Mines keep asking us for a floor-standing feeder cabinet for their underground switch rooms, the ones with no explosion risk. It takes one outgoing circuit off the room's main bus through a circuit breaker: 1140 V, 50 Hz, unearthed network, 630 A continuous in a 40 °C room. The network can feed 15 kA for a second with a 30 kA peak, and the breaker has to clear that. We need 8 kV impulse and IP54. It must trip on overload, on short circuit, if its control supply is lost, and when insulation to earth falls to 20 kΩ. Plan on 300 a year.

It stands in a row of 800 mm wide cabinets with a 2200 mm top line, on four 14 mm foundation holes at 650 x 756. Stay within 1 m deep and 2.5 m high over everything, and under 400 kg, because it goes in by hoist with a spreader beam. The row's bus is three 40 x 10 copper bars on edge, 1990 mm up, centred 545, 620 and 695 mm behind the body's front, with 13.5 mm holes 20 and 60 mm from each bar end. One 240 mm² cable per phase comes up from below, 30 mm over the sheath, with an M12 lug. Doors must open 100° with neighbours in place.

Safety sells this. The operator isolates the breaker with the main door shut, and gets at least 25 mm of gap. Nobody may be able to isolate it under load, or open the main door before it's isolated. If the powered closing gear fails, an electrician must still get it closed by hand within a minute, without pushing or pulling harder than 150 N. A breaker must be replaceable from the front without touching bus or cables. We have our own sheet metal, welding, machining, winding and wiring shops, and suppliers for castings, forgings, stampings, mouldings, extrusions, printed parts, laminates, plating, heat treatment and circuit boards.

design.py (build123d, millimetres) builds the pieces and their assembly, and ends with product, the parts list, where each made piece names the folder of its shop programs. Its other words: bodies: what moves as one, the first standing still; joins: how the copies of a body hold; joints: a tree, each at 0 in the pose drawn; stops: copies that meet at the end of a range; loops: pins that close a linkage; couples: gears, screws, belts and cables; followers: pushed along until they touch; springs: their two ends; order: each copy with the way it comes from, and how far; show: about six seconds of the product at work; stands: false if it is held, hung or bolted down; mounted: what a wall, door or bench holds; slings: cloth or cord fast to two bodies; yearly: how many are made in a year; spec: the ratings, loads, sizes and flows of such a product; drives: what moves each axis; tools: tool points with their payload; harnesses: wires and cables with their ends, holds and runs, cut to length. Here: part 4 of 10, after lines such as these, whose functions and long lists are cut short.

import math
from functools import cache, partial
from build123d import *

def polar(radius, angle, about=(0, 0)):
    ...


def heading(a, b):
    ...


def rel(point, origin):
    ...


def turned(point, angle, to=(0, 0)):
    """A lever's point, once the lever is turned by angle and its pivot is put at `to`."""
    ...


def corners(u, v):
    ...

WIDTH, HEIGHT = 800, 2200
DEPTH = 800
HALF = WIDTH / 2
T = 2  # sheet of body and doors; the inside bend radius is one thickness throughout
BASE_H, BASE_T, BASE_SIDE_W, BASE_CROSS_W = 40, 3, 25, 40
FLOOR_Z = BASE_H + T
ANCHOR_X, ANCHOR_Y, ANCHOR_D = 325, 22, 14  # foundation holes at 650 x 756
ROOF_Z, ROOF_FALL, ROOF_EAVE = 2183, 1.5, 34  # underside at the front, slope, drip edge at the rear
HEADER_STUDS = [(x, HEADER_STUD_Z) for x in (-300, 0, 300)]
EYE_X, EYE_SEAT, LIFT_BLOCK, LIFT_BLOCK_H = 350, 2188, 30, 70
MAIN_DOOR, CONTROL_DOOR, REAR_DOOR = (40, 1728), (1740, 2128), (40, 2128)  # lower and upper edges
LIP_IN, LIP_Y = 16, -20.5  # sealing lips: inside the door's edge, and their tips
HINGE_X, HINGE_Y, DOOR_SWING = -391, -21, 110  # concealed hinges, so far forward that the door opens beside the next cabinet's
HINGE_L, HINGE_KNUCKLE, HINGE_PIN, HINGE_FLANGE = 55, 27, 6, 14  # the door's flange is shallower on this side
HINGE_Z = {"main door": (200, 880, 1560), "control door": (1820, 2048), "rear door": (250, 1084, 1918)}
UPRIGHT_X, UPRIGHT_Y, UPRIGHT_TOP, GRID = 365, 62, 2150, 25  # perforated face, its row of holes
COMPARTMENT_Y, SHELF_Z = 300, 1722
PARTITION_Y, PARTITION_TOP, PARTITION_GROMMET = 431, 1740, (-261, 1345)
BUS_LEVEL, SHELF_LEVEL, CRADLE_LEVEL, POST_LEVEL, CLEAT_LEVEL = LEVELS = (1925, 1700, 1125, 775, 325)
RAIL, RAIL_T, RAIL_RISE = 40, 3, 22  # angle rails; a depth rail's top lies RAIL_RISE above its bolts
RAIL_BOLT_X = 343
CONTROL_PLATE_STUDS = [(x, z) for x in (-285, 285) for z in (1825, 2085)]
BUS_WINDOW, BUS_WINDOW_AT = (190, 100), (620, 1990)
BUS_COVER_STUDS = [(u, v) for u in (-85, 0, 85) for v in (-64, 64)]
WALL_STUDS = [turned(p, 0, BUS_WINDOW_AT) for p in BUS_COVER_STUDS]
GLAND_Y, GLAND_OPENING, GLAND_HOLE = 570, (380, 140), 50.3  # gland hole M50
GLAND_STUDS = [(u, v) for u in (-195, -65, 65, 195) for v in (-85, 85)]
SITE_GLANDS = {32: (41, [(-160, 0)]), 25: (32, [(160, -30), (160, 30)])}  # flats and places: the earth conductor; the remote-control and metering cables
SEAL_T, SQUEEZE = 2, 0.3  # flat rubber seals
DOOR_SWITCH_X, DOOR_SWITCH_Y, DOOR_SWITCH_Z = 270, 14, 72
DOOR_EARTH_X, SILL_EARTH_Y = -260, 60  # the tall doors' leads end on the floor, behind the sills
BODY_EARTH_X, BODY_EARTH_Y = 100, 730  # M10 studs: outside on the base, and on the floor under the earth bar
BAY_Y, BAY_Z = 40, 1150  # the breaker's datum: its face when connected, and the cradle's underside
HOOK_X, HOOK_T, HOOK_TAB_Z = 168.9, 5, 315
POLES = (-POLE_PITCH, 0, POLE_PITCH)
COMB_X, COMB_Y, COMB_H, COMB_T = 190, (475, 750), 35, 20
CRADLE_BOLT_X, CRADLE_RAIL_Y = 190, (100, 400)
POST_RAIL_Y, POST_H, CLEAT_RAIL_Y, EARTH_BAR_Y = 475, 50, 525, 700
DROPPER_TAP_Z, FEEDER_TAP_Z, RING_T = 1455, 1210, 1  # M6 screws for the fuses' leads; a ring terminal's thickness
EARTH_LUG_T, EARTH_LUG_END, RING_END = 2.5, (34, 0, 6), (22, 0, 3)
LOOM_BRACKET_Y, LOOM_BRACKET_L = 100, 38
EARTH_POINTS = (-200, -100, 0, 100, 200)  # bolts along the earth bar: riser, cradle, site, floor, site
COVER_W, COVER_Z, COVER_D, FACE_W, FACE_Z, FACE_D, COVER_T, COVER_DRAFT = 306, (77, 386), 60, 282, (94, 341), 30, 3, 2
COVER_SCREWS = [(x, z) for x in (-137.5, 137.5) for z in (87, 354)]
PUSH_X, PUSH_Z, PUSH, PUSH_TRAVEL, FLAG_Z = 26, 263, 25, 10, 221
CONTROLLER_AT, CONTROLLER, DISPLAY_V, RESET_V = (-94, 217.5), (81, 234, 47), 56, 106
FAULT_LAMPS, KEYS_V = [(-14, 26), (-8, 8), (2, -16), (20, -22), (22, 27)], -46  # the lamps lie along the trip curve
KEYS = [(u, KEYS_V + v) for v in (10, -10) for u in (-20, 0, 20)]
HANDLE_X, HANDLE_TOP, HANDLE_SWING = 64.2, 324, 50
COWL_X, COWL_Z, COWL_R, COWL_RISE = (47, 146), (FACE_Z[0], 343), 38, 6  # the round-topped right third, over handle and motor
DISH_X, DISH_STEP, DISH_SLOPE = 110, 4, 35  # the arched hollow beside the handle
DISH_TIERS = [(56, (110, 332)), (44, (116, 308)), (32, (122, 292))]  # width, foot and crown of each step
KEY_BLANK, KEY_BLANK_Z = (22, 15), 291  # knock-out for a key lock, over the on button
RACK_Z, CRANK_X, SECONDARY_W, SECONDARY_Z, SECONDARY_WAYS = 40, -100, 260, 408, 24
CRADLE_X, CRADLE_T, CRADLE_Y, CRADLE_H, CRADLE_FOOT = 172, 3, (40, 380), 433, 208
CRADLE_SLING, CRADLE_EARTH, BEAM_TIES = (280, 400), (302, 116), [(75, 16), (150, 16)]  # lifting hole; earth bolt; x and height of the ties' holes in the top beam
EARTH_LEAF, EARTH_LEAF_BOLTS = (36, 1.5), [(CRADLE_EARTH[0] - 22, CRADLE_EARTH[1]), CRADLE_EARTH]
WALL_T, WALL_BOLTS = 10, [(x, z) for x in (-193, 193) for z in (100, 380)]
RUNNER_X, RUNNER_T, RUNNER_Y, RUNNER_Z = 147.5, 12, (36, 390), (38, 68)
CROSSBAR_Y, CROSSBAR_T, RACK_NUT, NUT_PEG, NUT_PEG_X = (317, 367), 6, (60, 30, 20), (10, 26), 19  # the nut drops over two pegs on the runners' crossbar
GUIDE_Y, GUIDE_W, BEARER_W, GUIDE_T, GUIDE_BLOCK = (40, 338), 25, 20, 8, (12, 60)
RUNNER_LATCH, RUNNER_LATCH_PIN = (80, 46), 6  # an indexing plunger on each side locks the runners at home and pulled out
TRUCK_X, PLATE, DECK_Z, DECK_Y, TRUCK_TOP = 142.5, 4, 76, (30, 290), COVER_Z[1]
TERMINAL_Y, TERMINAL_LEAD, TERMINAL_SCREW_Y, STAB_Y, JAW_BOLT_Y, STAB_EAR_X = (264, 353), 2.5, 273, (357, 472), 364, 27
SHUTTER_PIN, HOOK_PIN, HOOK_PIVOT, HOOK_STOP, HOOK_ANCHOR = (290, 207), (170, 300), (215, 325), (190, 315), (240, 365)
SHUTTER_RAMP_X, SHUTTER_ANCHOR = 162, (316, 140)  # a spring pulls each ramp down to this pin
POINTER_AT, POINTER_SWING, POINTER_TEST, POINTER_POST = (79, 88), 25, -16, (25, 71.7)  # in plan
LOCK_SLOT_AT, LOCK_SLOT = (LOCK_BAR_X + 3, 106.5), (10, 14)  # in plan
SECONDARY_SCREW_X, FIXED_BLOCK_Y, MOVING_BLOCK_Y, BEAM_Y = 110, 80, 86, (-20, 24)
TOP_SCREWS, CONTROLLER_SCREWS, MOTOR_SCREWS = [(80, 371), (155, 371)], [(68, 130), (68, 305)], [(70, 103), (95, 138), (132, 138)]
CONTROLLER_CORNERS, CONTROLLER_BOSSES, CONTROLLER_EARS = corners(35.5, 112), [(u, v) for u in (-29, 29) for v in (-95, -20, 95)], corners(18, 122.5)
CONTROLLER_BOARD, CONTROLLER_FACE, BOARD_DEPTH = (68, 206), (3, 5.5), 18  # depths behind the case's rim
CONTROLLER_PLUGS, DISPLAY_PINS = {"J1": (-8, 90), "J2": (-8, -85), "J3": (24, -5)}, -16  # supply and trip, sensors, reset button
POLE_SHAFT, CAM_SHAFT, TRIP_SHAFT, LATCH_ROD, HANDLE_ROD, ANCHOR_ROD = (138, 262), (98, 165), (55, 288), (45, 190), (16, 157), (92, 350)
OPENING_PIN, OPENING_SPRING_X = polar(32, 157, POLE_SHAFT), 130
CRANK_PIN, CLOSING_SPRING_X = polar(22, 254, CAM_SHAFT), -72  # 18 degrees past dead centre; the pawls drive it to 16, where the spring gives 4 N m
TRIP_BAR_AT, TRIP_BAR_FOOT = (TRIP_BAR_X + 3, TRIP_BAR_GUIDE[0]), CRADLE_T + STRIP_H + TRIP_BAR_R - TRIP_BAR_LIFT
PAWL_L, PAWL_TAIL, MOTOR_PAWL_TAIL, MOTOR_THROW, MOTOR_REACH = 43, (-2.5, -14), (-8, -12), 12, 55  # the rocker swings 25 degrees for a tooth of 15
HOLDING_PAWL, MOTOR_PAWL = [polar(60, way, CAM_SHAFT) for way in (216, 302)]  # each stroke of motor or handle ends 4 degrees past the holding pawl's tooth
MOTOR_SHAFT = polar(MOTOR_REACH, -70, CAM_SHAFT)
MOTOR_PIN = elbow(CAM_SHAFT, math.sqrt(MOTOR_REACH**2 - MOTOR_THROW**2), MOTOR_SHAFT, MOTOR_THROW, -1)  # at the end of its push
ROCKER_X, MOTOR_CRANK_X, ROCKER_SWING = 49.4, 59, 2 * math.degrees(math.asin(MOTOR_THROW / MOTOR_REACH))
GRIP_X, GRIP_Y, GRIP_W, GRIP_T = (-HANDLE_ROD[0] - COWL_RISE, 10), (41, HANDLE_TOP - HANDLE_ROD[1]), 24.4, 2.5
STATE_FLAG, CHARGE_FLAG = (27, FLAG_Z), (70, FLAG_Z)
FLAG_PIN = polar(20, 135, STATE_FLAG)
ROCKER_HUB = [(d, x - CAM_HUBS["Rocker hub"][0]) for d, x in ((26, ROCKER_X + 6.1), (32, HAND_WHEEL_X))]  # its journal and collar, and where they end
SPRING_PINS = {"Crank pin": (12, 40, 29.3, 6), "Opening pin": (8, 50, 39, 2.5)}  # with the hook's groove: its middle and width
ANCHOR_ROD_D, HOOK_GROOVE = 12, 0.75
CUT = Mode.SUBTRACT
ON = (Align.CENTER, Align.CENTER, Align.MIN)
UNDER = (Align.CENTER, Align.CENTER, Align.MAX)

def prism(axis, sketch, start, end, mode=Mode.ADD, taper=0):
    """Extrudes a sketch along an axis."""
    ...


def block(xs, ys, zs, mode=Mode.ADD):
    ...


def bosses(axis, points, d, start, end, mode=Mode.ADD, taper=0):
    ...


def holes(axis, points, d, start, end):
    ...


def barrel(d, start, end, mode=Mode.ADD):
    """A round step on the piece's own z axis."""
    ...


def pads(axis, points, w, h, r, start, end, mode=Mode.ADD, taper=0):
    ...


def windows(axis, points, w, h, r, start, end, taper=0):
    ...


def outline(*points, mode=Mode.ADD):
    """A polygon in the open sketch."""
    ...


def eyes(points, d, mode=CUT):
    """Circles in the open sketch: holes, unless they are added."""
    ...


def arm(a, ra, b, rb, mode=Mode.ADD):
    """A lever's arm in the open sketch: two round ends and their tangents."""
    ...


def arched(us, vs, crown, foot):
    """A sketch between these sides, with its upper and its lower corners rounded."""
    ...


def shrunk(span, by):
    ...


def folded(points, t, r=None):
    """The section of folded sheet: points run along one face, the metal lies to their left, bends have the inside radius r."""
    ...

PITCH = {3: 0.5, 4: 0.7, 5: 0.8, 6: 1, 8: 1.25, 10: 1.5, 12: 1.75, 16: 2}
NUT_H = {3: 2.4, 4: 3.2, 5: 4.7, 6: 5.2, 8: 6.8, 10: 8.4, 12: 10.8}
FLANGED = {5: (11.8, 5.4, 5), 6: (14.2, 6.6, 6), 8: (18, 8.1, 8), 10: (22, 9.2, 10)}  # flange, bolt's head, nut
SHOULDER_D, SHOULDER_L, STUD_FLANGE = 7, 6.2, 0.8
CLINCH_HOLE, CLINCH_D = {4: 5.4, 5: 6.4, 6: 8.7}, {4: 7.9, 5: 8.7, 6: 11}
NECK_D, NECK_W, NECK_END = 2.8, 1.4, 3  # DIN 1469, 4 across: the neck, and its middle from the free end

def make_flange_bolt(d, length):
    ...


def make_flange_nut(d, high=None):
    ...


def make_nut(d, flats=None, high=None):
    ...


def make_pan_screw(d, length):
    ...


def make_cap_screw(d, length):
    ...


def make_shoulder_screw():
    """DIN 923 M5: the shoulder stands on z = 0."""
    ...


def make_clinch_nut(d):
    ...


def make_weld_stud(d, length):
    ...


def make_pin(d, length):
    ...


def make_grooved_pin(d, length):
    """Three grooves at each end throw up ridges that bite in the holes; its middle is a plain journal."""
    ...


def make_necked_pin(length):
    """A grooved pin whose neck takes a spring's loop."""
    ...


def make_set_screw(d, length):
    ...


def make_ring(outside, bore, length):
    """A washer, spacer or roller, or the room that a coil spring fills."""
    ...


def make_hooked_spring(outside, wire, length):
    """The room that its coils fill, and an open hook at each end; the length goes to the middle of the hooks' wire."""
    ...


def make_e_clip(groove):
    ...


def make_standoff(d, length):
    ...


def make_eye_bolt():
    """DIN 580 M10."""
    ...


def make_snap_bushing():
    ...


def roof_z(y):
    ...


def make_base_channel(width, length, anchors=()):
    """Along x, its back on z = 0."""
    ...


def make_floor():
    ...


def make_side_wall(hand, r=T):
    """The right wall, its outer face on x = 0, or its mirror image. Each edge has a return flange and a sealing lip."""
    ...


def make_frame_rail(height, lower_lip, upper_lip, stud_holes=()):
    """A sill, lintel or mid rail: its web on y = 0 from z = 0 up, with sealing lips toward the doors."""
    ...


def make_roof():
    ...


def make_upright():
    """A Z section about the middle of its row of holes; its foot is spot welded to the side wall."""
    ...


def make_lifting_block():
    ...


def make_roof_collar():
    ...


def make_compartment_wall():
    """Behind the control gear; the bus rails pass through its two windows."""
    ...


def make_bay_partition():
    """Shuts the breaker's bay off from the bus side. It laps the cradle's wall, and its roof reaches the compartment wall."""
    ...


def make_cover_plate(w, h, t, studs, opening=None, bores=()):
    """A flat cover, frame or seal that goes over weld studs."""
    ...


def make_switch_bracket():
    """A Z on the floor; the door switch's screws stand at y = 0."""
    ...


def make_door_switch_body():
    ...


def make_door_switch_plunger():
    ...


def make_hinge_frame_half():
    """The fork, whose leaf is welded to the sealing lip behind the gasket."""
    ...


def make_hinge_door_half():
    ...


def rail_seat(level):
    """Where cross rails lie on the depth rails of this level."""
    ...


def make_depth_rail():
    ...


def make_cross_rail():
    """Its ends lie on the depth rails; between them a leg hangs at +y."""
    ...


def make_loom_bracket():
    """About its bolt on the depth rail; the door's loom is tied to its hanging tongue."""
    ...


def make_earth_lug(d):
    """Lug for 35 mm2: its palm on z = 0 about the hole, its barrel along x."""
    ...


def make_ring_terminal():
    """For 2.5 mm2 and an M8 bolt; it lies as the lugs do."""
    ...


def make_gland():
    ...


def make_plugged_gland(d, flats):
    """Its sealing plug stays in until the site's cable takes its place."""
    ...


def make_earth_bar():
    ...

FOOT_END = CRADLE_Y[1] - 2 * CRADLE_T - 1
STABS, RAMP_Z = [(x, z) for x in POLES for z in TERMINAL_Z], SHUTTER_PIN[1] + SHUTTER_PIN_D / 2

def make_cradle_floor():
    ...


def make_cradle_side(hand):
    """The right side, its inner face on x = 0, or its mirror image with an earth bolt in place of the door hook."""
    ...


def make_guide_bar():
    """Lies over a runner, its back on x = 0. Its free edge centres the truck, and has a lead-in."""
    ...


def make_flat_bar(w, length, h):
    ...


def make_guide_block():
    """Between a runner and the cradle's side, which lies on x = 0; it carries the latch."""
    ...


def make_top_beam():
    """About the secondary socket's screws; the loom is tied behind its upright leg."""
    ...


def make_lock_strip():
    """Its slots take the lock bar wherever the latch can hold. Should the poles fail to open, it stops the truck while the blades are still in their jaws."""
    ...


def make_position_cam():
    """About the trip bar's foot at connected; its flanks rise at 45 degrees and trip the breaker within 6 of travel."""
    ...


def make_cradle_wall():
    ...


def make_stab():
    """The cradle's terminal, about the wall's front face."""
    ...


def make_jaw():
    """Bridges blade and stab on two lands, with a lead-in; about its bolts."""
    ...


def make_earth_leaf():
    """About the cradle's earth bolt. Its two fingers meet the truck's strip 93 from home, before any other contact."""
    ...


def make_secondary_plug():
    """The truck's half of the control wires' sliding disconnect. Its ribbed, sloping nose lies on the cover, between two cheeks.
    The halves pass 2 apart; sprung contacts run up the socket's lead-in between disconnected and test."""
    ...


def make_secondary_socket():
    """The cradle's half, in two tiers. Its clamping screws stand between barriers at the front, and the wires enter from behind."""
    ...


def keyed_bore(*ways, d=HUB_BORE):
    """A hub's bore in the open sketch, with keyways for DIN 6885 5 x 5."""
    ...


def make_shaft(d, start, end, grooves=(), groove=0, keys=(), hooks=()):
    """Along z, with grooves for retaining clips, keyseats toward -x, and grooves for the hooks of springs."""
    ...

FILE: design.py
def make_motor_case():
    """About the output shaft, its mounting face on z = 0: gearbox, and the upright motor with its brush caps."""
    with BuildPart() as case:
        pads("z", [(-22, 8)], 96, 56, 10, -42, 0)
        barrel(26, -68, -42)
        bosses("y", [(-48, -24)], 42, 36, 125)
        bosses("z", [(-48, 112)], 12, -47, -1)
        barrel(14.1, -68, -30, CUT)
        holes("z", [rel(p, MOTOR_SHAFT) for p in MOTOR_SCREWS], 6, -12, 0)
    return case.part


def make_motor_crank():
    with BuildPart() as crank:
        barrel(2 * MOTOR_THROW + 10, 0, 10)
        barrel(14, 10, TRUCK_X - 30 - MOTOR_CRANK_X)
        bosses("z", [rel(MOTOR_PIN, MOTOR_SHAFT)], 8, ROCKER_X + 0.5 - MOTOR_CRANK_X, 0)
    return crank.part


def make_rocker():
    """Swings on the cam shaft: each turn of the motor's pin in its slot moves its pawl on by one tooth."""
    pawl, slot = rel(MOTOR_PAWL, CAM_SHAFT), [polar(MOTOR_REACH + s * (MOTOR_THROW + 0.5), heading(CAM_SHAFT, MOTOR_PIN)) for s in (-1, 1)]
    with BuildPart() as rocker:
        with BuildSketch():
            arm((0, 0), 19, slot[1], 9)
            arm((0, 0), 18, pawl, 8)
            arm(slot[0], 4.05, slot[1], 4.05, CUT)
            eyes([(0, 0)], ROCKER_HUB[0][0] + 0.1)
            eyes([pawl], SHOULDER_D)
        extrude(amount=6)
    return rocker.part


def make_rocker_hub():
    """It also spaces the two ratchets."""
    (journal, shoulder), (collar, length) = ROCKER_HUB
    with BuildPart() as hub:
        barrel(journal, 0, shoulder)
        barrel(collar, shoulder, length)
        with BuildSketch():
            Circle(20)
            keyed_bore()
        extrude(amount=length, mode=Mode.INTERSECT)
    return hub.part


FLAG_W, FLAG_TURN, INSERT_D = 24, 90, 6.4


def make_state_drum():
    """Carries the red and the green flag, a quarter turn apart."""
    pin = rel(FLAG_PIN, STATE_FLAG)
    with BuildPart() as drum:
        with BuildSketch():
            arm((0, 0), 8, pin, 6)
            for way in (180, 180 + FLAG_TURN):
                outline(*[turned(p, way) for p in ((0, -6), (21, -6), (21, 6), (0, 6))])
        extrude(amount=6)
        with BuildSketch():
            for way in (180, 180 + FLAG_TURN):
                outline(*[turned(p, way) for p in ((18, -6), (21, -6), (21, 6), (18, 6))])
        extrude(amount=FLAG_W)
        bosses("z", [pin], 11, 6, 8)
        barrel(SHOULDER_D + 0.2, 0, 6, CUT)
        holes("z", [pin], INSERT_D, 0, 8)
    return drum.part


def make_charge_lever():
    """Its weight keeps its tail on the flag cam."""
    front = 6 - CHARGE_FLAG[0]
    with BuildPart() as lever:
        with BuildSketch():
            arm((0, 0), 8, (front + 5, 0), 4)
            arm((0, 0), 8, rel((CAM_SHAFT[0] - 35, CAM_SHAFT[1]), CHARGE_FLAG), 4.5)
            eyes([(0, 0)], SHOULDER_D + 0.2)
        extrude(amount=6)
        block((front, front + 3), (-6, 6), (6 - FLAG_W, 6))
    return lever.part


# ---------------------------------------------------------------- breaker's front: x as on the cabinet, y up, z toward the viewer
def cover_form(inset):
    """All that lies so far under the cover's skin: base, face, and the round-topped cowl with its stepped hollow."""
    shoulder, draft = -FACE_D - inset, COVER_DRAFT
    with BuildPart(mode=Mode.PRIVATE) as form:
        for xs, zs, crown, foot, start, end, blend in (
            ((-COVER_W / 2, COVER_W / 2), COVER_Z, 7, 7, -COVER_D, shoulder, 1.5),
            ((-FACE_W / 2, sum(COWL_X) / 2), FACE_Z, 6, 6, shoulder, -inset, 1.5),
            (COWL_X, COWL_Z, COWL_R, 8, shoulder, COWL_RISE - inset, 4.5 - inset),
        ):
            prism("z", arched(shrunk(xs, inset), shrunk(zs, inset), crown - inset, foot - inset), start, end, taper=draft)
            fillet(form.edges().group_by(Axis.Z)[-1], blend)
        ledge = form.faces().filter_by(Plane.XY).sort_by(Axis.Z)[1]
        fillet(ledge.inner_wires()[0].edges(), 1.5 + inset / 3)
        grown = inset * math.tan(math.radians(45 - DISH_SLOPE / 2))
        for k, (w, zs) in enumerate(DISH_TIERS):
            rim, half = COWL_RISE - k * DISH_STEP - inset, w / 2 + grown
            prism("z", arched((DISH_X - half, DISH_X + half), shrunk(zs, -grown), half - 1, 5 + grown), rim, rim - DISH_STEP, CUT, DISH_SLOPE)
    return form.part

def make_breaker_cover():
    t, wells, slot = COVER_T, [(-PUSH_X, PUSH_Z), (PUSH_X, PUSH_Z)], GRIP_W / 2 + 0.8
    with BuildPart() as cover:
        add(cover_form(0))
        add(cover_form(t), mode=CUT)
        pads("z", wells, PUSH + 6, PUSH + 6, 3, -t, -13 - PUSH_TRAVEL, taper=0.5)
        windows("z", wells, PUSH + 0.7, PUSH + 0.7, 2, 0, -10 - PUSH_TRAVEL, 0.5)
        holes("z", wells, 8.2, -FACE_D, 0)
        windows("z", [(x, FLAG_Z) for x, _ in wells], FLAG_W, 13, 1, -t, 0)
        windows("z", [(PUSH_X, KEY_BLANK_Z)], *KEY_BLANK, 2, 0, -1, COVER_DRAFT)
        windows("z", [CONTROLLER_AT], CONTROLLER[0] + 1, CONTROLLER[1] + 1, 3, -t - 2, 0)
        prism("z", arched((HANDLE_X + 3 - slot, HANDLE_X + 3 + slot), (HANDLE_ROD[1] - 6.5, HANDLE_TOP + 1.5), slot - 1, 2), -t, COWL_RISE, CUT)
        holes("z", COVER_SCREWS, 5.5, -FACE_D - t, -FACE_D)
    return cover.part


def make_breaker_button():
    floor = -13 - PUSH_TRAVEL
    with BuildPart() as button:
        pads("z", [(0, 0)], PUSH, PUSH, 2, -10, 2)
        chamfer(button.edges().group_by(Axis.Z)[-1], 1)
        barrel(13, -10, -2, CUT)
        barrel(8, 6 - TRIP_SHAFT[0], -2)
        fillet(button.edges().sort_by(Axis.Z)[0], 3)
        barrel(8, floor - 0.75, floor, CUT)
        barrel(6, floor - 0.75, floor)
    return button.part


def make_controller_case():
    w, h, deep = CONTROLLER
    face, behind = CONTROLLER_FACE
    with BuildPart() as case:
        pads("z", [(0, 0)], w + 0.8, h + 0.8, 3.4, -deep, 0, taper=0.5)
        pads("z", [(0, 0)], 48, h + 20, 3, -deep, 3 - deep)  # ears
        windows("z", [(0, 0)], w - 5, h - 5, 1, -face, 0)
        windows("z", [(0, 0)], w - 4.2, h - 4.2, 1.4, -deep, -behind, 0.5)
        fillet(case.edges().filter_by_position(Axis.Z, -behind - 0.1, 0.1 - behind), 0.8)
        bosses("z", CONTROLLER_CORNERS, 7.6, 0, -behind - 3)
        bosses("z", CONTROLLER_BOSSES, 6.5, -behind, -BOARD_DEPTH, taper=1)
        bosses("z", CONTROLLER_CORNERS, 2.3, 0, -behind - 3, CUT, 0.5)
        bosses("z", CONTROLLER_BOSSES, 2.3, -BOARD_DEPTH, -behind, CUT, 0.5)
        holes("z", CONTROLLER_EARS, 3.4, -deep, 3 - deep)
        windows("z", [(0, DISPLAY_V)], 44.4, 27.4, 0, -behind, 0)
        holes("z", [(0, RESET_V)], 8, -behind, 0)
        holes("z", FAULT_LAMPS, 3.1, -behind, 0)
        windows("z", KEYS, 12.4, 9.4, 2.2, -behind, 0)
    return case.part


def make_keypad():
    """A rubber mat that its feet hold against the case's face; the stems of its keys stand over the board's switches."""
    face, behind = CONTROLLER_FACE
    with BuildPart() as mat:
        pads("z", [(0, KEYS_V)], 62, 39, 3, -behind - 1, -behind)
        pads("z", KEYS, 12, 9, 2, -behind, 1 - face, taper=2)
        bosses("z", KEYS, 5, -behind - 1, 5.5 - BOARD_DEPTH, taper=3)
        bosses("z", [(u, KEYS_V) for u in (-28, -10, 10, 28)] + [(u, KEYS_V + v) for u, v in corners(10, 16.5)], 4.5, -behind - 1, -BOARD_DEPTH, taper=3)
    return mat.part


def make_controller_bracket():
    """The controller's back, folded onto the left side plate"""
    w, h, _ = CONTROLLER
    wall = -TRUCK_X - CONTROLLER_AT[0]
    with BuildPart() as bracket:
        prism("y", folded([(w / 2, 0), (wall, 0), (wall, -29)], 3), -h / 2, h / 2)
        pads("z", [(0, 0)], 48, h + 21, 3, -3, 0)
        holes("z", CONTROLLER_EARS, 3, -3, 0)
        windows("z", [CONTROLLER_PLUGS["J1"], CONTROLLER_PLUGS["J2"]], 40, 30, 6, -3, 0)
        holes("x", [(z - CONTROLLER_AT[1], CONTROLLER[2] + 1 - y) for y, z in CONTROLLER_SCREWS], CLINCH_HOLE[5], wall, wall + 3)
    return bracket.part


def make_controller_lid():
    with BuildPart() as lid:
        pads("z", [(0, 0)], *CONTROLLER[:2], 3, 0, 2)
        holes("z", CONTROLLER_CORNERS, 3.2, 0, 2)
        holes("z", [(0, RESET_V)], 12, 0, 2)
    return lid.part


def make_reset_button():
    with BuildPart() as button:
        barrel(11, 0, 7)
        fillet(button.edges().sort_by(Axis.Z)[-1], 1.5)
        barrel(8, -12, 0)
    return button.part


def make_display():
    with BuildPart() as display:
        Box(44, 27, 2.5, align=ON)
        Box(54, 36, 6, align=UNDER)
        pads("z", [(0, DISPLAY_PINS)], 20.3, 2.5, 0, CONTROLLER_FACE[1] - BOARD_DEPTH, -6)  # pin strip
    return display.part


# ================================================================ assembly
# Each piece is entered once by made() or bought(); fit() places its copies and put() is a step of the order.
PIECES, MAKERS, PLACES = {}, {}, {}
BODIES = {"frame": []}
JOINS, JOINTS, STOPS, LOOPS, COUPLES, FOLLOWERS, SPRINGS, SLINGS, DRIVES, HARNESSES = ([] for _ in range(10))
BENCHES = [[]]  # the order, and the groups that are being built aside
RIGHT, LEFT, REAR, FRONT, UP, DOWN = (1, 0, 0), (-1, 0, 0), (0, 1, 0), (0, -1, 0), (0, 0, 1), (0, 0, -1)
GREY, ZINC, BLACK = "#d3d5d6 paint", "zinc steel", "black plastic"


def made(name, maker, material, finish, folder=None, **more):
    if name not in PIECES:
        PIECES[name] = {"folder": folder or name.lower().replace(" ", "_"), "material": material, "finish": finish, **more}
        MAKERS[name] = maker
    return name


def bought(name, maker, sold_as, **more):
    if name not in PIECES:
        PIECES[name] = {"bought": sold_as, **more}
        MAKERS[name] = maker
    return name


def thread(d, start, end, male=False, pitch=None):
    """Between two points, or two heights on the piece's z axis."""
    start, end = [list(p) if isinstance(p, tuple) else [0, 0, p] for p in (start, end)]
    return {"male": male, "d": d, "pitch": pitch or PITCH[d], "from": start, "to": end}


def spot(axis, point, at):
    """A sketch's point in space."""
    return {"x": (at, *point), "y": (point[0], at, point[1]), "z": (*point, at)}[axis]


def tapped(axis, points, d, start, end):
    return [thread(d, spot(axis, p, start), spot(axis, p, end)) for p in points]


def at(point, z=UP, x=None):
    """A place: the piece's origin at the point, its z and x along these ways."""
    return Location(Plane(origin=point, z_dir=z, x_dir=x or (REAR if z[0] else RIGHT)))


def back(way):
    return tuple(-v for v in way)


def beyond(point, way, distance):
    return tuple(p + v * distance for p, v in zip(point, way))


def fit(piece, *places, body="frame"):
    there = PLACES.setdefault(piece, [])
    names = [f"{piece}-{len(there) + k + 1}" for k in range(len(places))]
    there += places
    BODIES.setdefault(body, []).extend(names)
    return names


def origin(copy, point=(0, 0, 0)):
    """Where a copy's origin lies, or another of its points."""
    piece, _, count = copy.rpartition("-")
    return tuple((PLACES[piece][int(count) - 1] * Pos(point)).position)


def put(names, way=None, travel=40, via=(), **more):
    """They come from that way; via lists the further moves that lead out."""
    if via:
        more["path"] = [[v * travel for v in way], *map(list, via)]
    elif way:
        more.update({"from": list(way), "travel": travel})
    BENCHES[-1].append({"put": list(names), **more})
    return names


def begin():
    """Starts a group on the bench."""
    BENCHES.append([])


def finish(group, way=None, travel=40, **more):
    """Ends the group, and puts it in."""
    steps = BENCHES.pop()
    BENCHES[-1].append({"group": group, "steps": steps})
    put(["@" + group], way, travel, **more)


def join(these, those, how):
    """Each of these to each of those."""
    JOINS.extend([a, b, how] for a in these for b in those)


def pair(these, those, how):
    """Each of these to its own partner."""
    JOINS.extend([a, b, how] for a, b in zip(these, those, strict=True))


def joint(name, kind, on, point, axis, span=None, **more):
    """A joint moves the body of its own name."""
    JOINTS.append({"name": name, "type": kind, "on": on, "moves": name, "at": list(point), "axis": list(axis), **({"range": list(span)} if span else {}), **more})


def stop(name, value, moving, fixed):
    STOPS.append({"joint": name, "at": value, "between": [moving[0], fixed[0]]})


@cache
def shape(piece):
    return MAKERS[piece]()


def copies(piece):
    return [place * shape(piece) for place in PLACES[piece]]


# ---------------------------------------------------------------- fasteners
def flange_bolt(d, length):
    return bought(f"Flange bolt M{d}x{length}", partial(make_flange_bolt, d, length), f"hex flange bolt M{d} x {length}, class 8.8, zinc plated, DIN 6921", material="steel, class 8.8", finish=ZINC, threads=[thread(d, -1.5, -length, True)])


def flange_nut(d):
    return bought(f"Flange nut M{d}", partial(make_flange_nut, d), f"serrated flange nut M{d}, class 8, zinc plated, DIN 6923", material="steel, class 8", finish=ZINC, threads=[thread(d, 0, FLANGED[d][2])])


def nut(d):
    return bought(f"Nut M{d}", partial(make_nut, d), f"ISO4032 M{d}")


def pan_screw(d, length):
    return bought(f"Pan screw M{d}x{length}", partial(make_pan_screw, d, length), f"ISO7045 M{d}x{length}")


def cap_screw(d, length):
    return bought(f"Cap screw M{d}x{length}", partial(make_cap_screw, d, length), f"ISO4762 M{d}x{length}")


def tapping_screw(d, length):
    return bought(f"Tapping screw {d}x{length}", partial(make_pan_screw, d, length), f"TAPPING {d}x{length}")


def shoulder_screw():
    return bought("Shoulder screw", make_shoulder_screw, "slotted pan head shoulder screw DIN 923 M5 x 6, thread coated with locking adhesive", material="steel", finish=ZINC, threads=[thread(5, 0, -7, True)])


def weld_stud(d, length):
    return bought(f"Weld stud M{d}x{length}", partial(make_weld_stud, d, length), f"weld stud M{d} x {length}, ISO 13918 PT, steel 4.8, copper plated", material="mild steel S235", finish="copper plated steel", threads=[thread(d, 1, length, True)])


def set_screw(d, length):
    return bought(f"Set screw M{d}x{length}", partial(make_set_screw, d, length), f"ISO4026 M{d}x{length}")


def standoff(d, length):
    return bought(f"Standoff M{d}x{length}", partial(make_standoff, d, length), f"steel hexagon pillar M{d} x {length}, tapped at both ends", material="steel", finish=ZINC, threads=[thread(d, 0, 12), thread(d, length, length - 12)])


def spacer(d, length):
    return bought(f"Spacer {d}x{length}", partial(make_ring, 2 * d, d + 0.4, length), f"steel spacer {2 * d} x {d + 0.4} x {length}", material="steel", finish=ZINC)


def shim_ring(d, outside, thick):
    return bought(f"Shim ring {d}", partial(make_ring, outside, d + 0.1, thick), f"shim ring DIN 988 {d} x {outside} x {thick}", material="steel", finish="steel")


def dowel(d, length):
    return bought(f"Dowel pin {d}x{length}", partial(make_pin, d, length), f"ISO2338 {d}x{length}")


def grooved_pin(d, length):
    return bought(f"Grooved pin {d}x{length}", partial(make_grooved_pin, d, length), f"double grooved pin {d} x {length}, plain in the middle", material="steel", finish="steel")


def slotted_pin(d, length):
    return bought(f"Slotted pin {d}x{length}", partial(make_ring, d, 0.6 * d, length), f"slotted spring pin {d} x {length}, ISO 8752", material="spring steel", finish="blackened steel")


def clinch_nut(d):
    return bought(f"Clinch nut M{d}", partial(make_clinch_nut, d), f"CLINCH M{d}")


def e_clip(groove):
    return bought(f"Retaining clip {groove}", partial(make_e_clip, groove), f"DIN6799 {groove}")


def drive_in(piece, points, way, travel=30, body="frame", via=()):
    """Screws, nuts or studs that seat at these points and come from that way."""
    return put(fit(piece, *[at(p, way) for p in points], body=body), way, travel, via)


def bolt_up(d, length, points, way, grip, body="frame", via=(), nuts_via=()):
    """Flange bolts with their heads at these points, and their nuts behind the grip."""
    bolts = drive_in(flange_bolt(d, length), points, way, length + 1, body, via)
    drive_in(flange_nut(d), [beyond(p, way, -grip) for p in points], back(way), length - grip + 1, body, nuts_via)
    return bolts


def clinch_in(d, points, way, sheet, body="frame"):
    join(drive_in(clinch_nut(d), points, way, 30, body), sheet, "press")


def lock_pivot(point, way, body="truck", via=()):
    """A thin nut on the end of a shoulder screw that stands in thin plate."""
    drive_in(bought("Thin nut M5", partial(make_nut, 5, 8, 2.5), "ISO4035 M5"), [point], way, 10, body, via)


def studs(d, length, points, way, sheet, body="frame"):
    names = drive_in(weld_stud(d, length), points, way, 10, body)
    join(sheet, names, "weld")
    return names


def earth_lug(d, point, way, out):
    piece = bought(f"Earth lug M{d}", partial(make_earth_lug, d), f"compression lug 35 mm2, M{d}, tinned", material="copper", finish="tin", grams=14)
    return put(fit(piece, at(point, way, out)), way, 20)[0]


def earth_nuts(points, way, body="frame", d=6):
    """Two nuts on each earth stud, with room for a ring terminal between them."""
    for rise in (0, NUT_H[d] + RING_T):
        drive_in(nut(d), [beyond(p, way, rise) for p in points], way, 60, body)


# ---------------------------------------------------------------- the welded body (MAG seams, spot welded laps), powder coated as one
# The seams also fill the bend reliefs at the corners of the sealing lips; the beads are left out
ABOUT_FACE = Pos(0, DEPTH, 0) * Rot(0, 0, 180)  # from the front to the same place at the rear


def sheet_piece(name, maker, **more):
    return made(name, maker, "steel DC01", GREY, **more)


made("Base side channel", partial(make_base_channel, BASE_SIDE_W, DEPTH), "mild steel S235", GREY)
made("Base cross channel", partial(make_base_channel, BASE_CROSS_W, WIDTH - 2 * BASE_SIDE_W, (-ANCHOR_X, ANCHOR_X)), "mild steel S235", GREY)
floor = put(fit(sheet_piece("Floor", make_floor), Pos(0, 0, BASE_H)))
base_cross = put(fit("Base cross channel", at((0, 0, BASE_H / 2), REAR), at((0, DEPTH, BASE_H / 2), FRONT)), DOWN)
base_sides = put(fit("Base side channel", at((-HALF, DEPTH / 2, BASE_H / 2), RIGHT), at((HALF, DEPTH / 2, BASE_H / 2), LEFT)), DOWN)
join(base_cross, base_sides, "weld")
join(base_cross + base_sides, floor, "weld")
studs(6, 16, [(u, GLAND_Y + v, FLOOR_Z) for u, v in GLAND_STUDS], UP, floor)
BASE_EARTH, FLOOR_EARTH = (BODY_EARTH_X, DEPTH, BASE_H / 2), (BODY_EARTH_X, BODY_EARTH_Y, FLOOR_Z)
studs(10, 25, [BASE_EARTH], REAR, base_cross[1:])
floor_earth = studs(10, 25, [FLOOR_EARTH], UP, floor)
SILL_EARTHS = [(DOOR_EARTH_X, SILL_EARTH_Y, FLOOR_Z), (-DOOR_EARTH_X, DEPTH - SILL_EARTH_Y, FLOOR_Z)]
sill_earths = studs(6, 16, SILL_EARTHS, UP, floor)
SWITCH_PLACES = [side * Pos(DOOR_SWITCH_X, DOOR_SWITCH_Y, 0) for side in (Pos(), ABOUT_FACE)]
sheet_piece("Switch bracket", make_switch_bracket)
join(put(fit("Switch bracket", *[p * Pos(0, 0, FLOOR_Z) for p in SWITCH_PLACES]), UP), floor, "weld")

sheet_piece("Upright", make_upright)
made("Lifting block", make_lifting_block, "mild steel S235", GREY, threads=[thread(10, 0, -20)])
bought("Clinch stud M6x15", partial(make_pin, 6, 15), "STUD M6x15", finish=GREY)
walls, lifting_blocks, EYES = [], [], []
for hand, side in ((-1, "left"), (1, "right")):
    inward = (-hand, 0, 0)
    begin()
    wall = put(fit(sheet_piece(f"Side wall {side}", partial(make_side_wall, hand)), Pos(hand * HALF, 0, 0)))
    rows = ((UPRIGHT_Y, hand), (DEPTH - UPRIGHT_Y, -hand))
    uprights = put(fit("Upright", *[at((hand * UPRIGHT_X, y, UPRIGHT_TOP / 2 + GRID), (0, 0, up), (hand, 0, 0)) for y, up in rows]), inward)
    join(uprights, wall, "weld")
    seats = [(hand * EYE_X, y, EYE_SEAT + round(roof_z(y) - roof_z(UPRIGHT_Y))) for y, _ in rows]
    blocks = put(fit("Lifting block", *[Pos(p) for p in seats]), inward)
    pair(blocks, uprights, "weld")
    join(put(fit("Clinch stud M6x15", *[at((hand * HALF, *p), inward) for p in WALL_STUDS]), back(inward)), wall, "press")
    finish(f"{side} side", UP)
    walls, lifting_blocks, EYES = walls + wall, lifting_blocks + blocks, EYES + seats
join(walls, floor, "weld")

begin()
compartment_wall = put(fit(sheet_piece("Compartment wall", make_compartment_wall), Pos(0, COMPARTMENT_Y, SHELF_Z + T)))
studs(8, 25, [(x, COMPARTMENT_Y, z) for x, z in CONTROL_PLATE_STUDS], FRONT, compartment_wall)
finish("compartment wall", UP, 500)
partition = put(fit(sheet_piece("Bay partition", make_bay_partition), Pos(0, PARTITION_Y, BAY_Z)), UP, 1100)
join(compartment_wall + partition, walls, "weld")

LINTEL_Z, MID_RAIL_Z = CONTROL_DOOR[1] - LIP_IN - T, MAIN_DOOR[1] - LIP_IN - T
sheet_piece("Sill", partial(make_frame_rail, MAIN_DOOR[0] + LIP_IN + T - FLOOR_Z, False, True))
sheet_piece("Mid rail", partial(make_frame_rail, CONTROL_DOOR[0] + LIP_IN + T - MID_RAIL_Z, True, True))
sheet_piece("Front lintel", partial(make_frame_rail, roof_z(T) - LINTEL_Z, True, False, [(x, z - LINTEL_Z) for x, z in HEADER_STUDS]))
sheet_piece("Rear lintel", partial(make_frame_rail, roof_z(DEPTH) - LINTEL_Z, True, False))
front_rails = put(fit("Sill", Pos(0, 0, FLOOR_Z)) + fit("Mid rail", Pos(0, 0, MID_RAIL_Z)) + fit("Front lintel", Pos(0, 0, LINTEL_Z)), FRONT)
rear_rails = put(fit("Sill", ABOUT_FACE * Pos(0, 0, FLOOR_Z)) + fit("Rear lintel", ABOUT_FACE * Pos(0, 0, LINTEL_Z)), REAR)
join(front_rails + rear_rails, walls, "weld")
join([front_rails[0], rear_rails[0]], floor, "weld")
roof = put(fit(sheet_piece("Roof", make_roof), Pos(0, 0, ROOF_Z)), UP)
join(roof, walls + [front_rails[-1], rear_rails[-1]], "weld")
collars = put(fit(sheet_piece("Roof collar", make_roof_collar), *[Pos(x, y, roof_z(y) + T) * Rot(-ROOF_FALL, 0, 0) for x, y, _ in EYES]), UP)
join(collars, roof, "weld")
pair(collars, lifting_blocks, "weld")

DOORS = {"main door": (MAIN_DOOR, Pos(), FRONT), "control door": (CONTROL_DOOR, Pos(), FRONT), "rear door": (REAR_DOOR, ABOUT_FACE, REAR)}
HINGE = f"concealed weld-on fork hinge 9 x {HINGE_L} for a pin of {HINGE_PIN}"  # its bores are plugged for coating
bought("Hinge frame half", make_hinge_frame_half, HINGE, material="mild steel S235", finish=GREY, grams=22)
bought("Hinge door half", make_hinge_door_half, HINGE, material="mild steel S235", finish=GREY, grams=8)
hinge_forks = {}
for door, (_, side, out) in DOORS.items():
    hinge_forks[door] = put(fit("Hinge frame half", *[side * Pos(HINGE_X, HINGE_Y, z) for z in HINGE_Z[door]]), out)
    join(hinge_forks[door], [walls[door == "rear door"]], "weld")

# ---------------------------------------------------------------- lifting eyes, bus covers and door switches
bought("Eye bolt", make_eye_bolt, "eye bolt DIN580 M10, 230 kg, steel C15E, zinc-plated", material="forged steel C15E", finish=ZINC, grams=93, threads=[thread(10, -17, 0, True)])
drive_in("Eye bolt", EYES, UP)

BUS_COVER = (BUS_WINDOW[0] + 24, BUS_WINDOW[1] + 52)
made("Bus cover seal", partial(make_cover_plate, *BUS_COVER, SEAL_T, BUS_COVER_STUDS, BUS_WINDOW), "rubber EPDM", "black rubber")
sheet_piece("Bus cover", partial(make_cover_plate, *BUS_COVER, T, BUS_COVER_STUDS))
for hand in (-1, 1):
    inward, middle = (-hand, 0, 0), (hand * (HALF - T), *BUS_WINDOW_AT)
    put(fit("Bus cover seal", at(middle, inward)), inward, 14, [(0, -30, 0), (-hand * 100, 0, 0)])
    put(fit("Bus cover", at(beyond(middle, inward, SEAL_T - SQUEEZE), inward)), inward, 14, [(0, -30, 0), (-hand * 100, 0, 0)])
    drive_in(flange_nut(6), [(hand * (HALF - 2 * T - SEAL_T + SQUEEZE), middle[1] + u, middle[2] + v) for u, v in BUS_COVER_STUDS], inward, 100)
earth_nuts([beyond(p, UP, STUD_FLANGE) for p in SILL_EARTHS], UP)
earth_nuts([beyond(BASE_EARTH, REAR, STUD_FLANGE)], REAR, d=10)
drive_in(nut(10), [beyond(FLOOR_EARTH, UP, STUD_FLANGE)], UP, 60)
lugs = {"floor": (floor_earth[0], earth_lug(10, beyond(FLOOR_EARTH, UP, STUD_FLANGE + NUT_H[10]), UP, RIGHT))}  # stud and lug
drive_in(nut(10), [beyond(FLOOR_EARTH, UP, STUD_FLANGE + NUT_H[10] + EARTH_LUG_T)], UP, 60)

DOOR_SWITCH = "limit switch 31 wide, long plunger, 1 NC 1 NO, 240 V 3 A"
bought("Door switch body", make_door_switch_body, DOOR_SWITCH, material="PA6-GF30", finish="red plastic", grams=90)
bought("Door switch plunger", make_door_switch_plunger, DOOR_SWITCH, material="stainless steel", finish="steel", grams=8)
for door, place in zip(("main door", "rear door"), SWITCH_PLACES):
    place = place * Pos(0, 0, DOOR_SWITCH_Z)
    plunger = fit("Door switch plunger", place, body=f"{door} switch")
    put(fit("Door switch body", place) + plunger, UP)
    seats = [tuple((place * Pos(x, 0, 0)).position) for x in (-10, 10)]
    drive_in(pan_screw(4, 40), [beyond(p, UP, 30) for p in seats], UP, 45)
    drive_in(nut(4), [beyond(p, DOWN, T) for p in seats], DOWN, 10, via=[(60 * DOORS[door][2][1], 0, 0), (0, 0, 100), (0, 100 * DOORS[door][2][1], 0)])
    joint(f"{door} switch", "slide", "frame", (place * Pos(0, -20, 12.5)).position, DOORS[door][2], (0, 4))
    FOLLOWERS.append({"joint": f"{door} switch", "between": [plunger[0], f"{door.capitalize()}-1"], "toward": 1})

# ---------------------------------------------------------------- rails, gland plate and earth bar
UNDER_RAILS = [(0, 0, -60), (0, DEPTH, 0)]  # the way out from inside a rail


def galvanised(name, maker):
    return made(name, maker, "galvanised steel DX51D", ZINC)


def cross_rails(*rows):
    """Rows of level, y, and the side on which the leg hangs."""
    put(fit("Cross rail", *[Pos(0, y, rail_seat(level)) * Rot(0, 0, 180 * (leg == FRONT)) for level, y, leg in rows]), REAR, DEPTH)
    bolt_up(8, 16, [(s * RAIL_BOLT_X, y, rail_seat(level) + RAIL_T) for level, y, _ in rows for s in (-1, 1)], UP, 2 * RAIL_T)


GLAND_PLATE, GLAND_PLATE_Z = (GLAND_OPENING[0] + 50, GLAND_OPENING[1] + 56), FLOOR_Z + SEAL_T - SQUEEZE
GLAND_BORES = [([(x, 0) for x in POLES], GLAND_HOLE)] + [(points, d + 0.3) for d, (_, points) in SITE_GLANDS.items()]
made("Gland plate seal", partial(make_cover_plate, *GLAND_PLATE, SEAL_T, GLAND_STUDS, GLAND_OPENING), "rubber EPDM", "black rubber")
made("Gland plate", partial(make_cover_plate, *GLAND_PLATE, 3, GLAND_STUDS, None, GLAND_BORES), "aluminium 5052-H32", "aluminium")  # no steel round a single core
bought("Cable gland", make_gland, "nylon screw gland M50 x 1.5, tightened on a cable of 30", material="PA6", finish=BLACK, grams=120, threads=[thread(50, 0, -15, True, 1.5)])
bought("Gland nut", partial(make_nut, 50, 60, 8), "nylon locknut M50 x 1.5", material="PA6", finish=BLACK, grams=14, threads=[thread(50, 0, 8, pitch=1.5)])
put(fit("Gland plate seal", Pos(0, GLAND_Y, FLOOR_Z)), path=[[0, 0, 100], [0, DEPTH, 0]])
begin()
put(fit("Gland plate", Pos(0, GLAND_Y, GLAND_PLATE_Z)))
drive_in("Cable gland", [(x, GLAND_Y, GLAND_PLATE_Z + 3) for x in POLES], UP)
drive_in("Gland nut", [(x, GLAND_Y, GLAND_PLATE_Z) for x in POLES], DOWN)
for d, (flats, points) in SITE_GLANDS.items():
    bought(f"Site gland M{d}", partial(make_plugged_gland, d, flats), f"nylon screw gland M{d} x 1.5 with sealing plug", material="PA6", finish=BLACK, threads=[thread(d, 0, -11, True, 1.5)])
    bought(f"Gland nut M{d}", partial(make_nut, d, flats, 7), f"nylon locknut M{d} x 1.5", material="PA6", finish=BLACK, threads=[thread(d, 0, 7, pitch=1.5)])
    drive_in(f"Site gland M{d}", [(u, GLAND_Y + v, GLAND_PLATE_Z + 3) for u, v in points], UP)
    drive_in(f"Gland nut M{d}", [(u, GLAND_Y + v, GLAND_PLATE_Z) for u, v in points], DOWN)
finish("gland plate", path=[[0, 0, 100], [0, DEPTH, 0]])
drive_in(flange_nut(6), [(u, GLAND_Y + v, GLAND_PLATE_Z + 3) for u, v in GLAND_STUDS], UP, 80)

bought("Snap bushing", make_snap_bushing, "open nylon snap bushing for a 40 hole in a 2 panel", material="PA6", finish=BLACK, grams=3, flexible=True)
join(drive_in("Snap bushing", [spot("y", PARTITION_GROMMET, PARTITION_Y)], FRONT), partition, "snap")

galvanised("Depth rail", make_depth_rail)
galvanised("Cross rail", make_cross_rail)
for hand in (-1, 1):
    put(fit("Depth rail", *[at((hand * UPRIGHT_X, DEPTH / 2, rail_seat(level)), UP, (hand, 0, 0)) for level in LEVELS]), REAR, DEPTH)
    for y, middle in ((UPRIGHT_Y, 60), (DEPTH - UPRIGHT_Y, -60)):  # the nuts go in behind the uprights
        heads = [(hand * (UPRIGHT_X - RAIL_T), y, level) for level in LEVELS]
        drive_in(flange_bolt(8, 16), heads, (-hand, 0, 0), 60)
        nuts = fit(flange_nut(8), *[at(beyond(p, (hand, 0, 0), RAIL_T + T), (hand, 0, 0)) for p in heads])
        put(nuts, path=[[hand * 13, 0, 0], [0, 0, -50], [0, middle, 0], [-hand * 120, 0, 0]])
cross_rails(*[(CRADLE_LEVEL, y, FRONT) for y in CRADLE_RAIL_Y])
cross_rails(
    (CRADLE_LEVEL, POST_RAIL_Y, REAR),
    (POST_LEVEL, POST_RAIL_Y, REAR),
    (CLEAT_LEVEL, CRADLE_RAIL_Y[1], FRONT),
    (CLEAT_LEVEL, CLEAT_RAIL_Y, REAR),
    (BUS_LEVEL, COMB_Y[0], FRONT),
)
EARTH_BAR_Z = rail_seat(CLEAT_LEVEL)
put(fit(made("Earth bar", make_earth_bar, "copper ETP", "copper"), Pos(0, EARTH_BAR_Y, EARTH_BAR_Z)), REAR, 200)
bolt_up(8, 20, [(s * RAIL_BOLT_X, EARTH_BAR_Y, EARTH_BAR_Z + 5) for s in (-1, 1)], UP, 5 + RAIL_T)
EARTH_SEATS = [(x, EARTH_BAR_Y, EARTH_BAR_Z + 5) for x in EARTH_POINTS]
bought("Ring terminal", make_ring_terminal, "crimp ring terminal 2.5 mm2, M8, tinned", material="copper", finish="tin", grams=2)
riser_ring = put(fit("Ring terminal", at(EARTH_SEATS[0], UP, LEFT)), UP, 20)[0]
riser_earth = bolt_up(8, 20, [beyond(EARTH_SEATS[0], UP, RING_T)], UP, 5 + RING_T)
for name, seat, out in (("bar to cradle", EARTH_SEATS[1], FRONT), ("bar to floor", EARTH_SEATS[3], REAR)):
    lug = earth_lug(8, seat, UP, out)
    lugs[name] = bolt_up(8, 20, [beyond(seat, UP, EARTH_LUG_T)], UP, 5 + EARTH_LUG_T)[0], lug
bolt_up(8, 20, EARTH_SEATS[2::2], UP, 5)
LOOM_BRACKET = (-RAIL_BOLT_X, LOOM_BRACKET_Y, rail_seat(BUS_LEVEL))
loom_bracket = put(fit(galvanised("Loom bracket", make_loom_bracket), Pos(LOOM_BRACKET)), UP)
bolt_up(8, 16, [beyond(LOOM_BRACKET, UP, T)], UP, T + RAIL_T)


# ---------------------------------------------------------------- cradle
CASE_STEEL, TEMPERED = "case-hardening steel 16MnCr5", "alloy steel 42CrMo4"
DARK, HARD, LAMINATE = "#1d1e20 paint", "blackened steel", "#2b2b2b plastic"
CLOSING_WIRE, OPENING_WIRE = 5, 2.2


def hook_reach(pin, wire):
    """From a pin's middle to the middle of the wire that lies in its groove."""
    return (pin + wire) / 2 - HOOK_GROOVE


def hooked_length(pin, point, wire):
    """Of a spring between the anchor rod and a crank's pin."""
    return round(math.dist(ANCHOR_ROD, point) + hook_reach(ANCHOR_ROD_D, wire) + hook_reach(SPRING_PINS[pin][0], wire), 1)


COIL_SPRINGS = {  # outside diameter, wire, fitted length
    "Jaw spring": (11, 1.6, 14),
    "Contact spring": (6.5, 1.2, 22.5),
    "Button spring": (12, 0.8, 18),
    "Return spring": (6, 0.6, 30),
    "Latch spring": (9, 1.2, 66),
    "Trip spring": (5.5, 0.4, 30),
    "Handle spring": (7, 0.7, 29.8),
    "Pawl spring": (7, 0.6, 30),
    "Pointer spring": (6, 0.5, 45),
    "Blocking spring": (6, 0.6, 45),
    "Shutter spring": (9, 0.9, RAMP_Z - SHUTTER_ANCHOR[1] - 2.2),
    "Opening spring": (18, OPENING_WIRE, hooked_length("Opening pin", OPENING_PIN, OPENING_WIRE)),
    "Closing spring": (32, CLOSING_WIRE, hooked_length("Crank pin", CRANK_PIN, CLOSING_WIRE)),
}


def bay(x=0, y=0, z=0):
    return x, y + BAY_Y, z + BAY_Z


def flat(x, pivot=(0, 0), angle=0):
    """The place of a lever, plate or shaft of the breaker: its z = 0 lies at this x."""
    return at(bay(x, *pivot), RIGHT) * Rot(0, 0, angle)


def steel(name, maker, finish=ZINC, **more):
    return made(name, maker, "mild steel S235", finish, **more)


def blackened(name, maker, material="steel C45", **more):
    return made(name, maker, material, HARD, **more)


def shafting(name, *sizes, **more):
    return made(name, partial(make_shaft, *sizes, **more), "hardened shaft steel", "steel")


def coil_spring(name):
    outside, wire, length = COIL_SPRINGS[name]
    maker = partial(make_hooked_spring, outside, wire, length) if name in ("Opening spring", "Closing spring") else partial(make_ring, outside, outside - 2 * wire, length)
    return made(name, maker, "spring steel", ZINC)


def hook_spring(name, start, toward, gap, bodies, way, travel=40, via=()):
    """A spring that begins so far from a pin's middle, and runs toward another; its hooks stand square to the pins."""
    along = tuple((Vector(toward) - Vector(start)).normalized())
    ends = [beyond(start, along, gap + reach) for reach in (0, COIL_SPRINGS[name][2])]
    spring = put(fit(coil_spring(name), at(ends[0], along, tuple(Vector(along).cross(Vector(UP if along[0] else RIGHT)))), body=bodies[0]), way, travel, via)
    SPRINGS.append({"copy": spring[0], "from": [bodies[0], list(ends[0])], "to": [bodies[1], list(ends[1])]})


def press_pins(d, length, points, way, into, body="frame", kind=dowel):
    """Pins that stand on these points, and come from that way."""
    pins = drive_in(kind(d, length), points, way, length + 10, body)
    join(pins, into, "press")
    return pins


def anchor_pin(length, neck, way, into, body="frame"):
    """For a spring's loop at this point; it is driven in from that way."""
    piece = bought(f"Necked pin 4x{length}", partial(make_necked_pin, length), f"grooved pin with neck DIN 1469 C 4 x {length}", material="steel", finish="steel")
    join(drive_in(piece, [beyond(neck, way, NECK_END - length)], way, length + 10, body), into, "press")


def follow(name, own, others, toward):
    FOLLOWERS.append({"joint": name, "between": [own[0], *others], "toward": toward})


begin()
cradle_floor = put(fit(steel("Cradle floor", make_cradle_floor, DARK), Pos(bay())))
join(put(fit(steel("Lock strip", make_lock_strip, DARK), Pos(bay(*LOCK_SLOT_AT, CRADLE_T))), UP), cradle_floor, "weld")

position_cam = put(fit(steel("Position cam", make_position_cam, DARK), flat(TRIP_BAR_AT[0], (TRIP_BAR_AT[1], CRADLE_T))), UP)
join(position_cam, cradle_floor, "weld")
rear_beam = put(fit(steel("Rear beam", partial(make_flat_bar, 2 * CRADLE_X, FOOT_END - CROSSBAR_Y[1], 25), DARK), Pos(bay(0, (CROSSBAR_Y[1] + FOOT_END) / 2, CRADLE_T))), UP)
steel("Cradle side left", partial(make_cradle_side, -1), DARK)
steel("Cradle side right", partial(make_cradle_side, 1), DARK, threads=tapped("x", [HOOK_PIVOT], 5, 0, CRADLE_T))
steel("Guide bar", make_guide_bar, DARK)
steel("Bearer", partial(make_flat_bar, BEARER_W, GUIDE_Y[1] - GUIDE_Y[0], GUIDE_T), DARK)
steel("Guide block", make_guide_block, DARK, threads=tapped("x", [RUNNER_LATCH], 10, 0, -GUIDE_BLOCK[0]))
cradle_sides, guide_blocks = [], []
for hand, name in ((-1, "left"), (1, "right")):
    begin()
    side = put(fit(f"Cradle side {name}", Pos(bay(hand * CRADLE_X))))
    bearer = fit("Bearer", Pos(bay(hand * (CRADLE_X - BEARER_W / 2), sum(GUIDE_Y) / 2, RUNNER_Z[0] - GUIDE_T)))
    join(put(bearer + fit("Guide bar", at(bay(hand * CRADLE_X, 0, RUNNER_Z[1] + 0.6 + GUIDE_T / 2), (0, 0, hand), (hand, 0, 0))), (-hand, 0, 0)), side, "weld")
    guide_blocks += put(fit("Guide block", Pos(bay(hand * CRADLE_X + GUIDE_BLOCK[0] * (hand < 0)))), (-hand, 0, 0))
    join(guide_blocks[-1:], side, "weld")
    finish(f"cradle side {name}", (hand, 0, 0))
    cradle_sides += side
top_beam = put(fit(steel("Top beam", make_top_beam, DARK), Pos(bay(0, FIXED_BLOCK_Y, CRADLE_H - CRADLE_T))), UP)
join(cradle_sides, cradle_floor + rear_beam + top_beam, "weld")
join(rear_beam, cradle_floor, "weld")
pointer_post = press_pins(8, 50, [bay(*POINTER_POST)], UP, cradle_floor)

hook_stop = press_pins(4, 12, [bay(CRADLE_X + CRADLE_T, *HOOK_STOP)], LEFT, cradle_sides[1:])
anchor_pin(10, bay(HOOK_X, *HOOK_ANCHOR), LEFT, cradle_sides[1:])
put(fit(made("Earth leaf", make_earth_leaf, "phosphor bronze", "silver"), Pos(bay(-CRADLE_X, *CRADLE_EARTH))), RIGHT)
bolt_up(8, 16, [bay(EARTH_LEAF[1] - CRADLE_X, *EARTH_LEAF_BOLTS[0])], RIGHT, EARTH_LEAF[1] + CRADLE_T)
lug = earth_lug(8, bay(-CRADLE_X - CRADLE_T, *CRADLE_EARTH), LEFT, UP)
lugs["cradle"] = bolt_up(8, 20, [bay(EARTH_LEAF[1] - CRADLE_X, *CRADLE_EARTH)], RIGHT, EARTH_LEAF[1] + CRADLE_T + EARTH_LUG_T)[0], lug

SECONDARY_SCREWS = [(s * SECONDARY_SCREW_X, 0) for s in (-1, 1)]
for name, maker, tint, depth in (("Secondary socket", make_secondary_socket, "#303338 plastic", CRADLE_H - CRADLE_T - SECONDARY_Z), ("Secondary plug", make_secondary_plug, "#3d4456 plastic", TRUCK_TOP - SECONDARY_Z)):
    sold_as = f"sliding {name.lower()} strip, {SECONDARY_WAYS} ways, 400 V 10 A"
    bought(name, maker, sold_as, material="PA6-GF30 V0", finish=tint, grams=330, threads=tapped("z", SECONDARY_SCREWS, 5, depth, 0))
put(fit("Secondary socket", Pos(bay(0, FIXED_BLOCK_Y, SECONDARY_Z))), FRONT, 80)
drive_in(flange_bolt(5, 16), [bay(x, FIXED_BLOCK_Y, CRADLE_H) for x, _ in SECONDARY_SCREWS], UP)

begin()
put(fit(made("Cradle wall", make_cradle_wall, "GPO-3 laminate", LAMINATE), at(bay(0, CRADLE_Y[1] + WALL_T), FRONT)))
begin()
made("Stab", make_stab, "copper ETP", "silver", threads=tapped("y", [(s * STAB_EAR_X, 0) for s in (-1, 1)], 5, 0, -12))
stabs = put(fit("Stab", *[Pos(bay(x, CRADLE_Y[1], z)) for x, z in STABS]))
made("Jaw", make_jaw, "copper ETP", "silver")
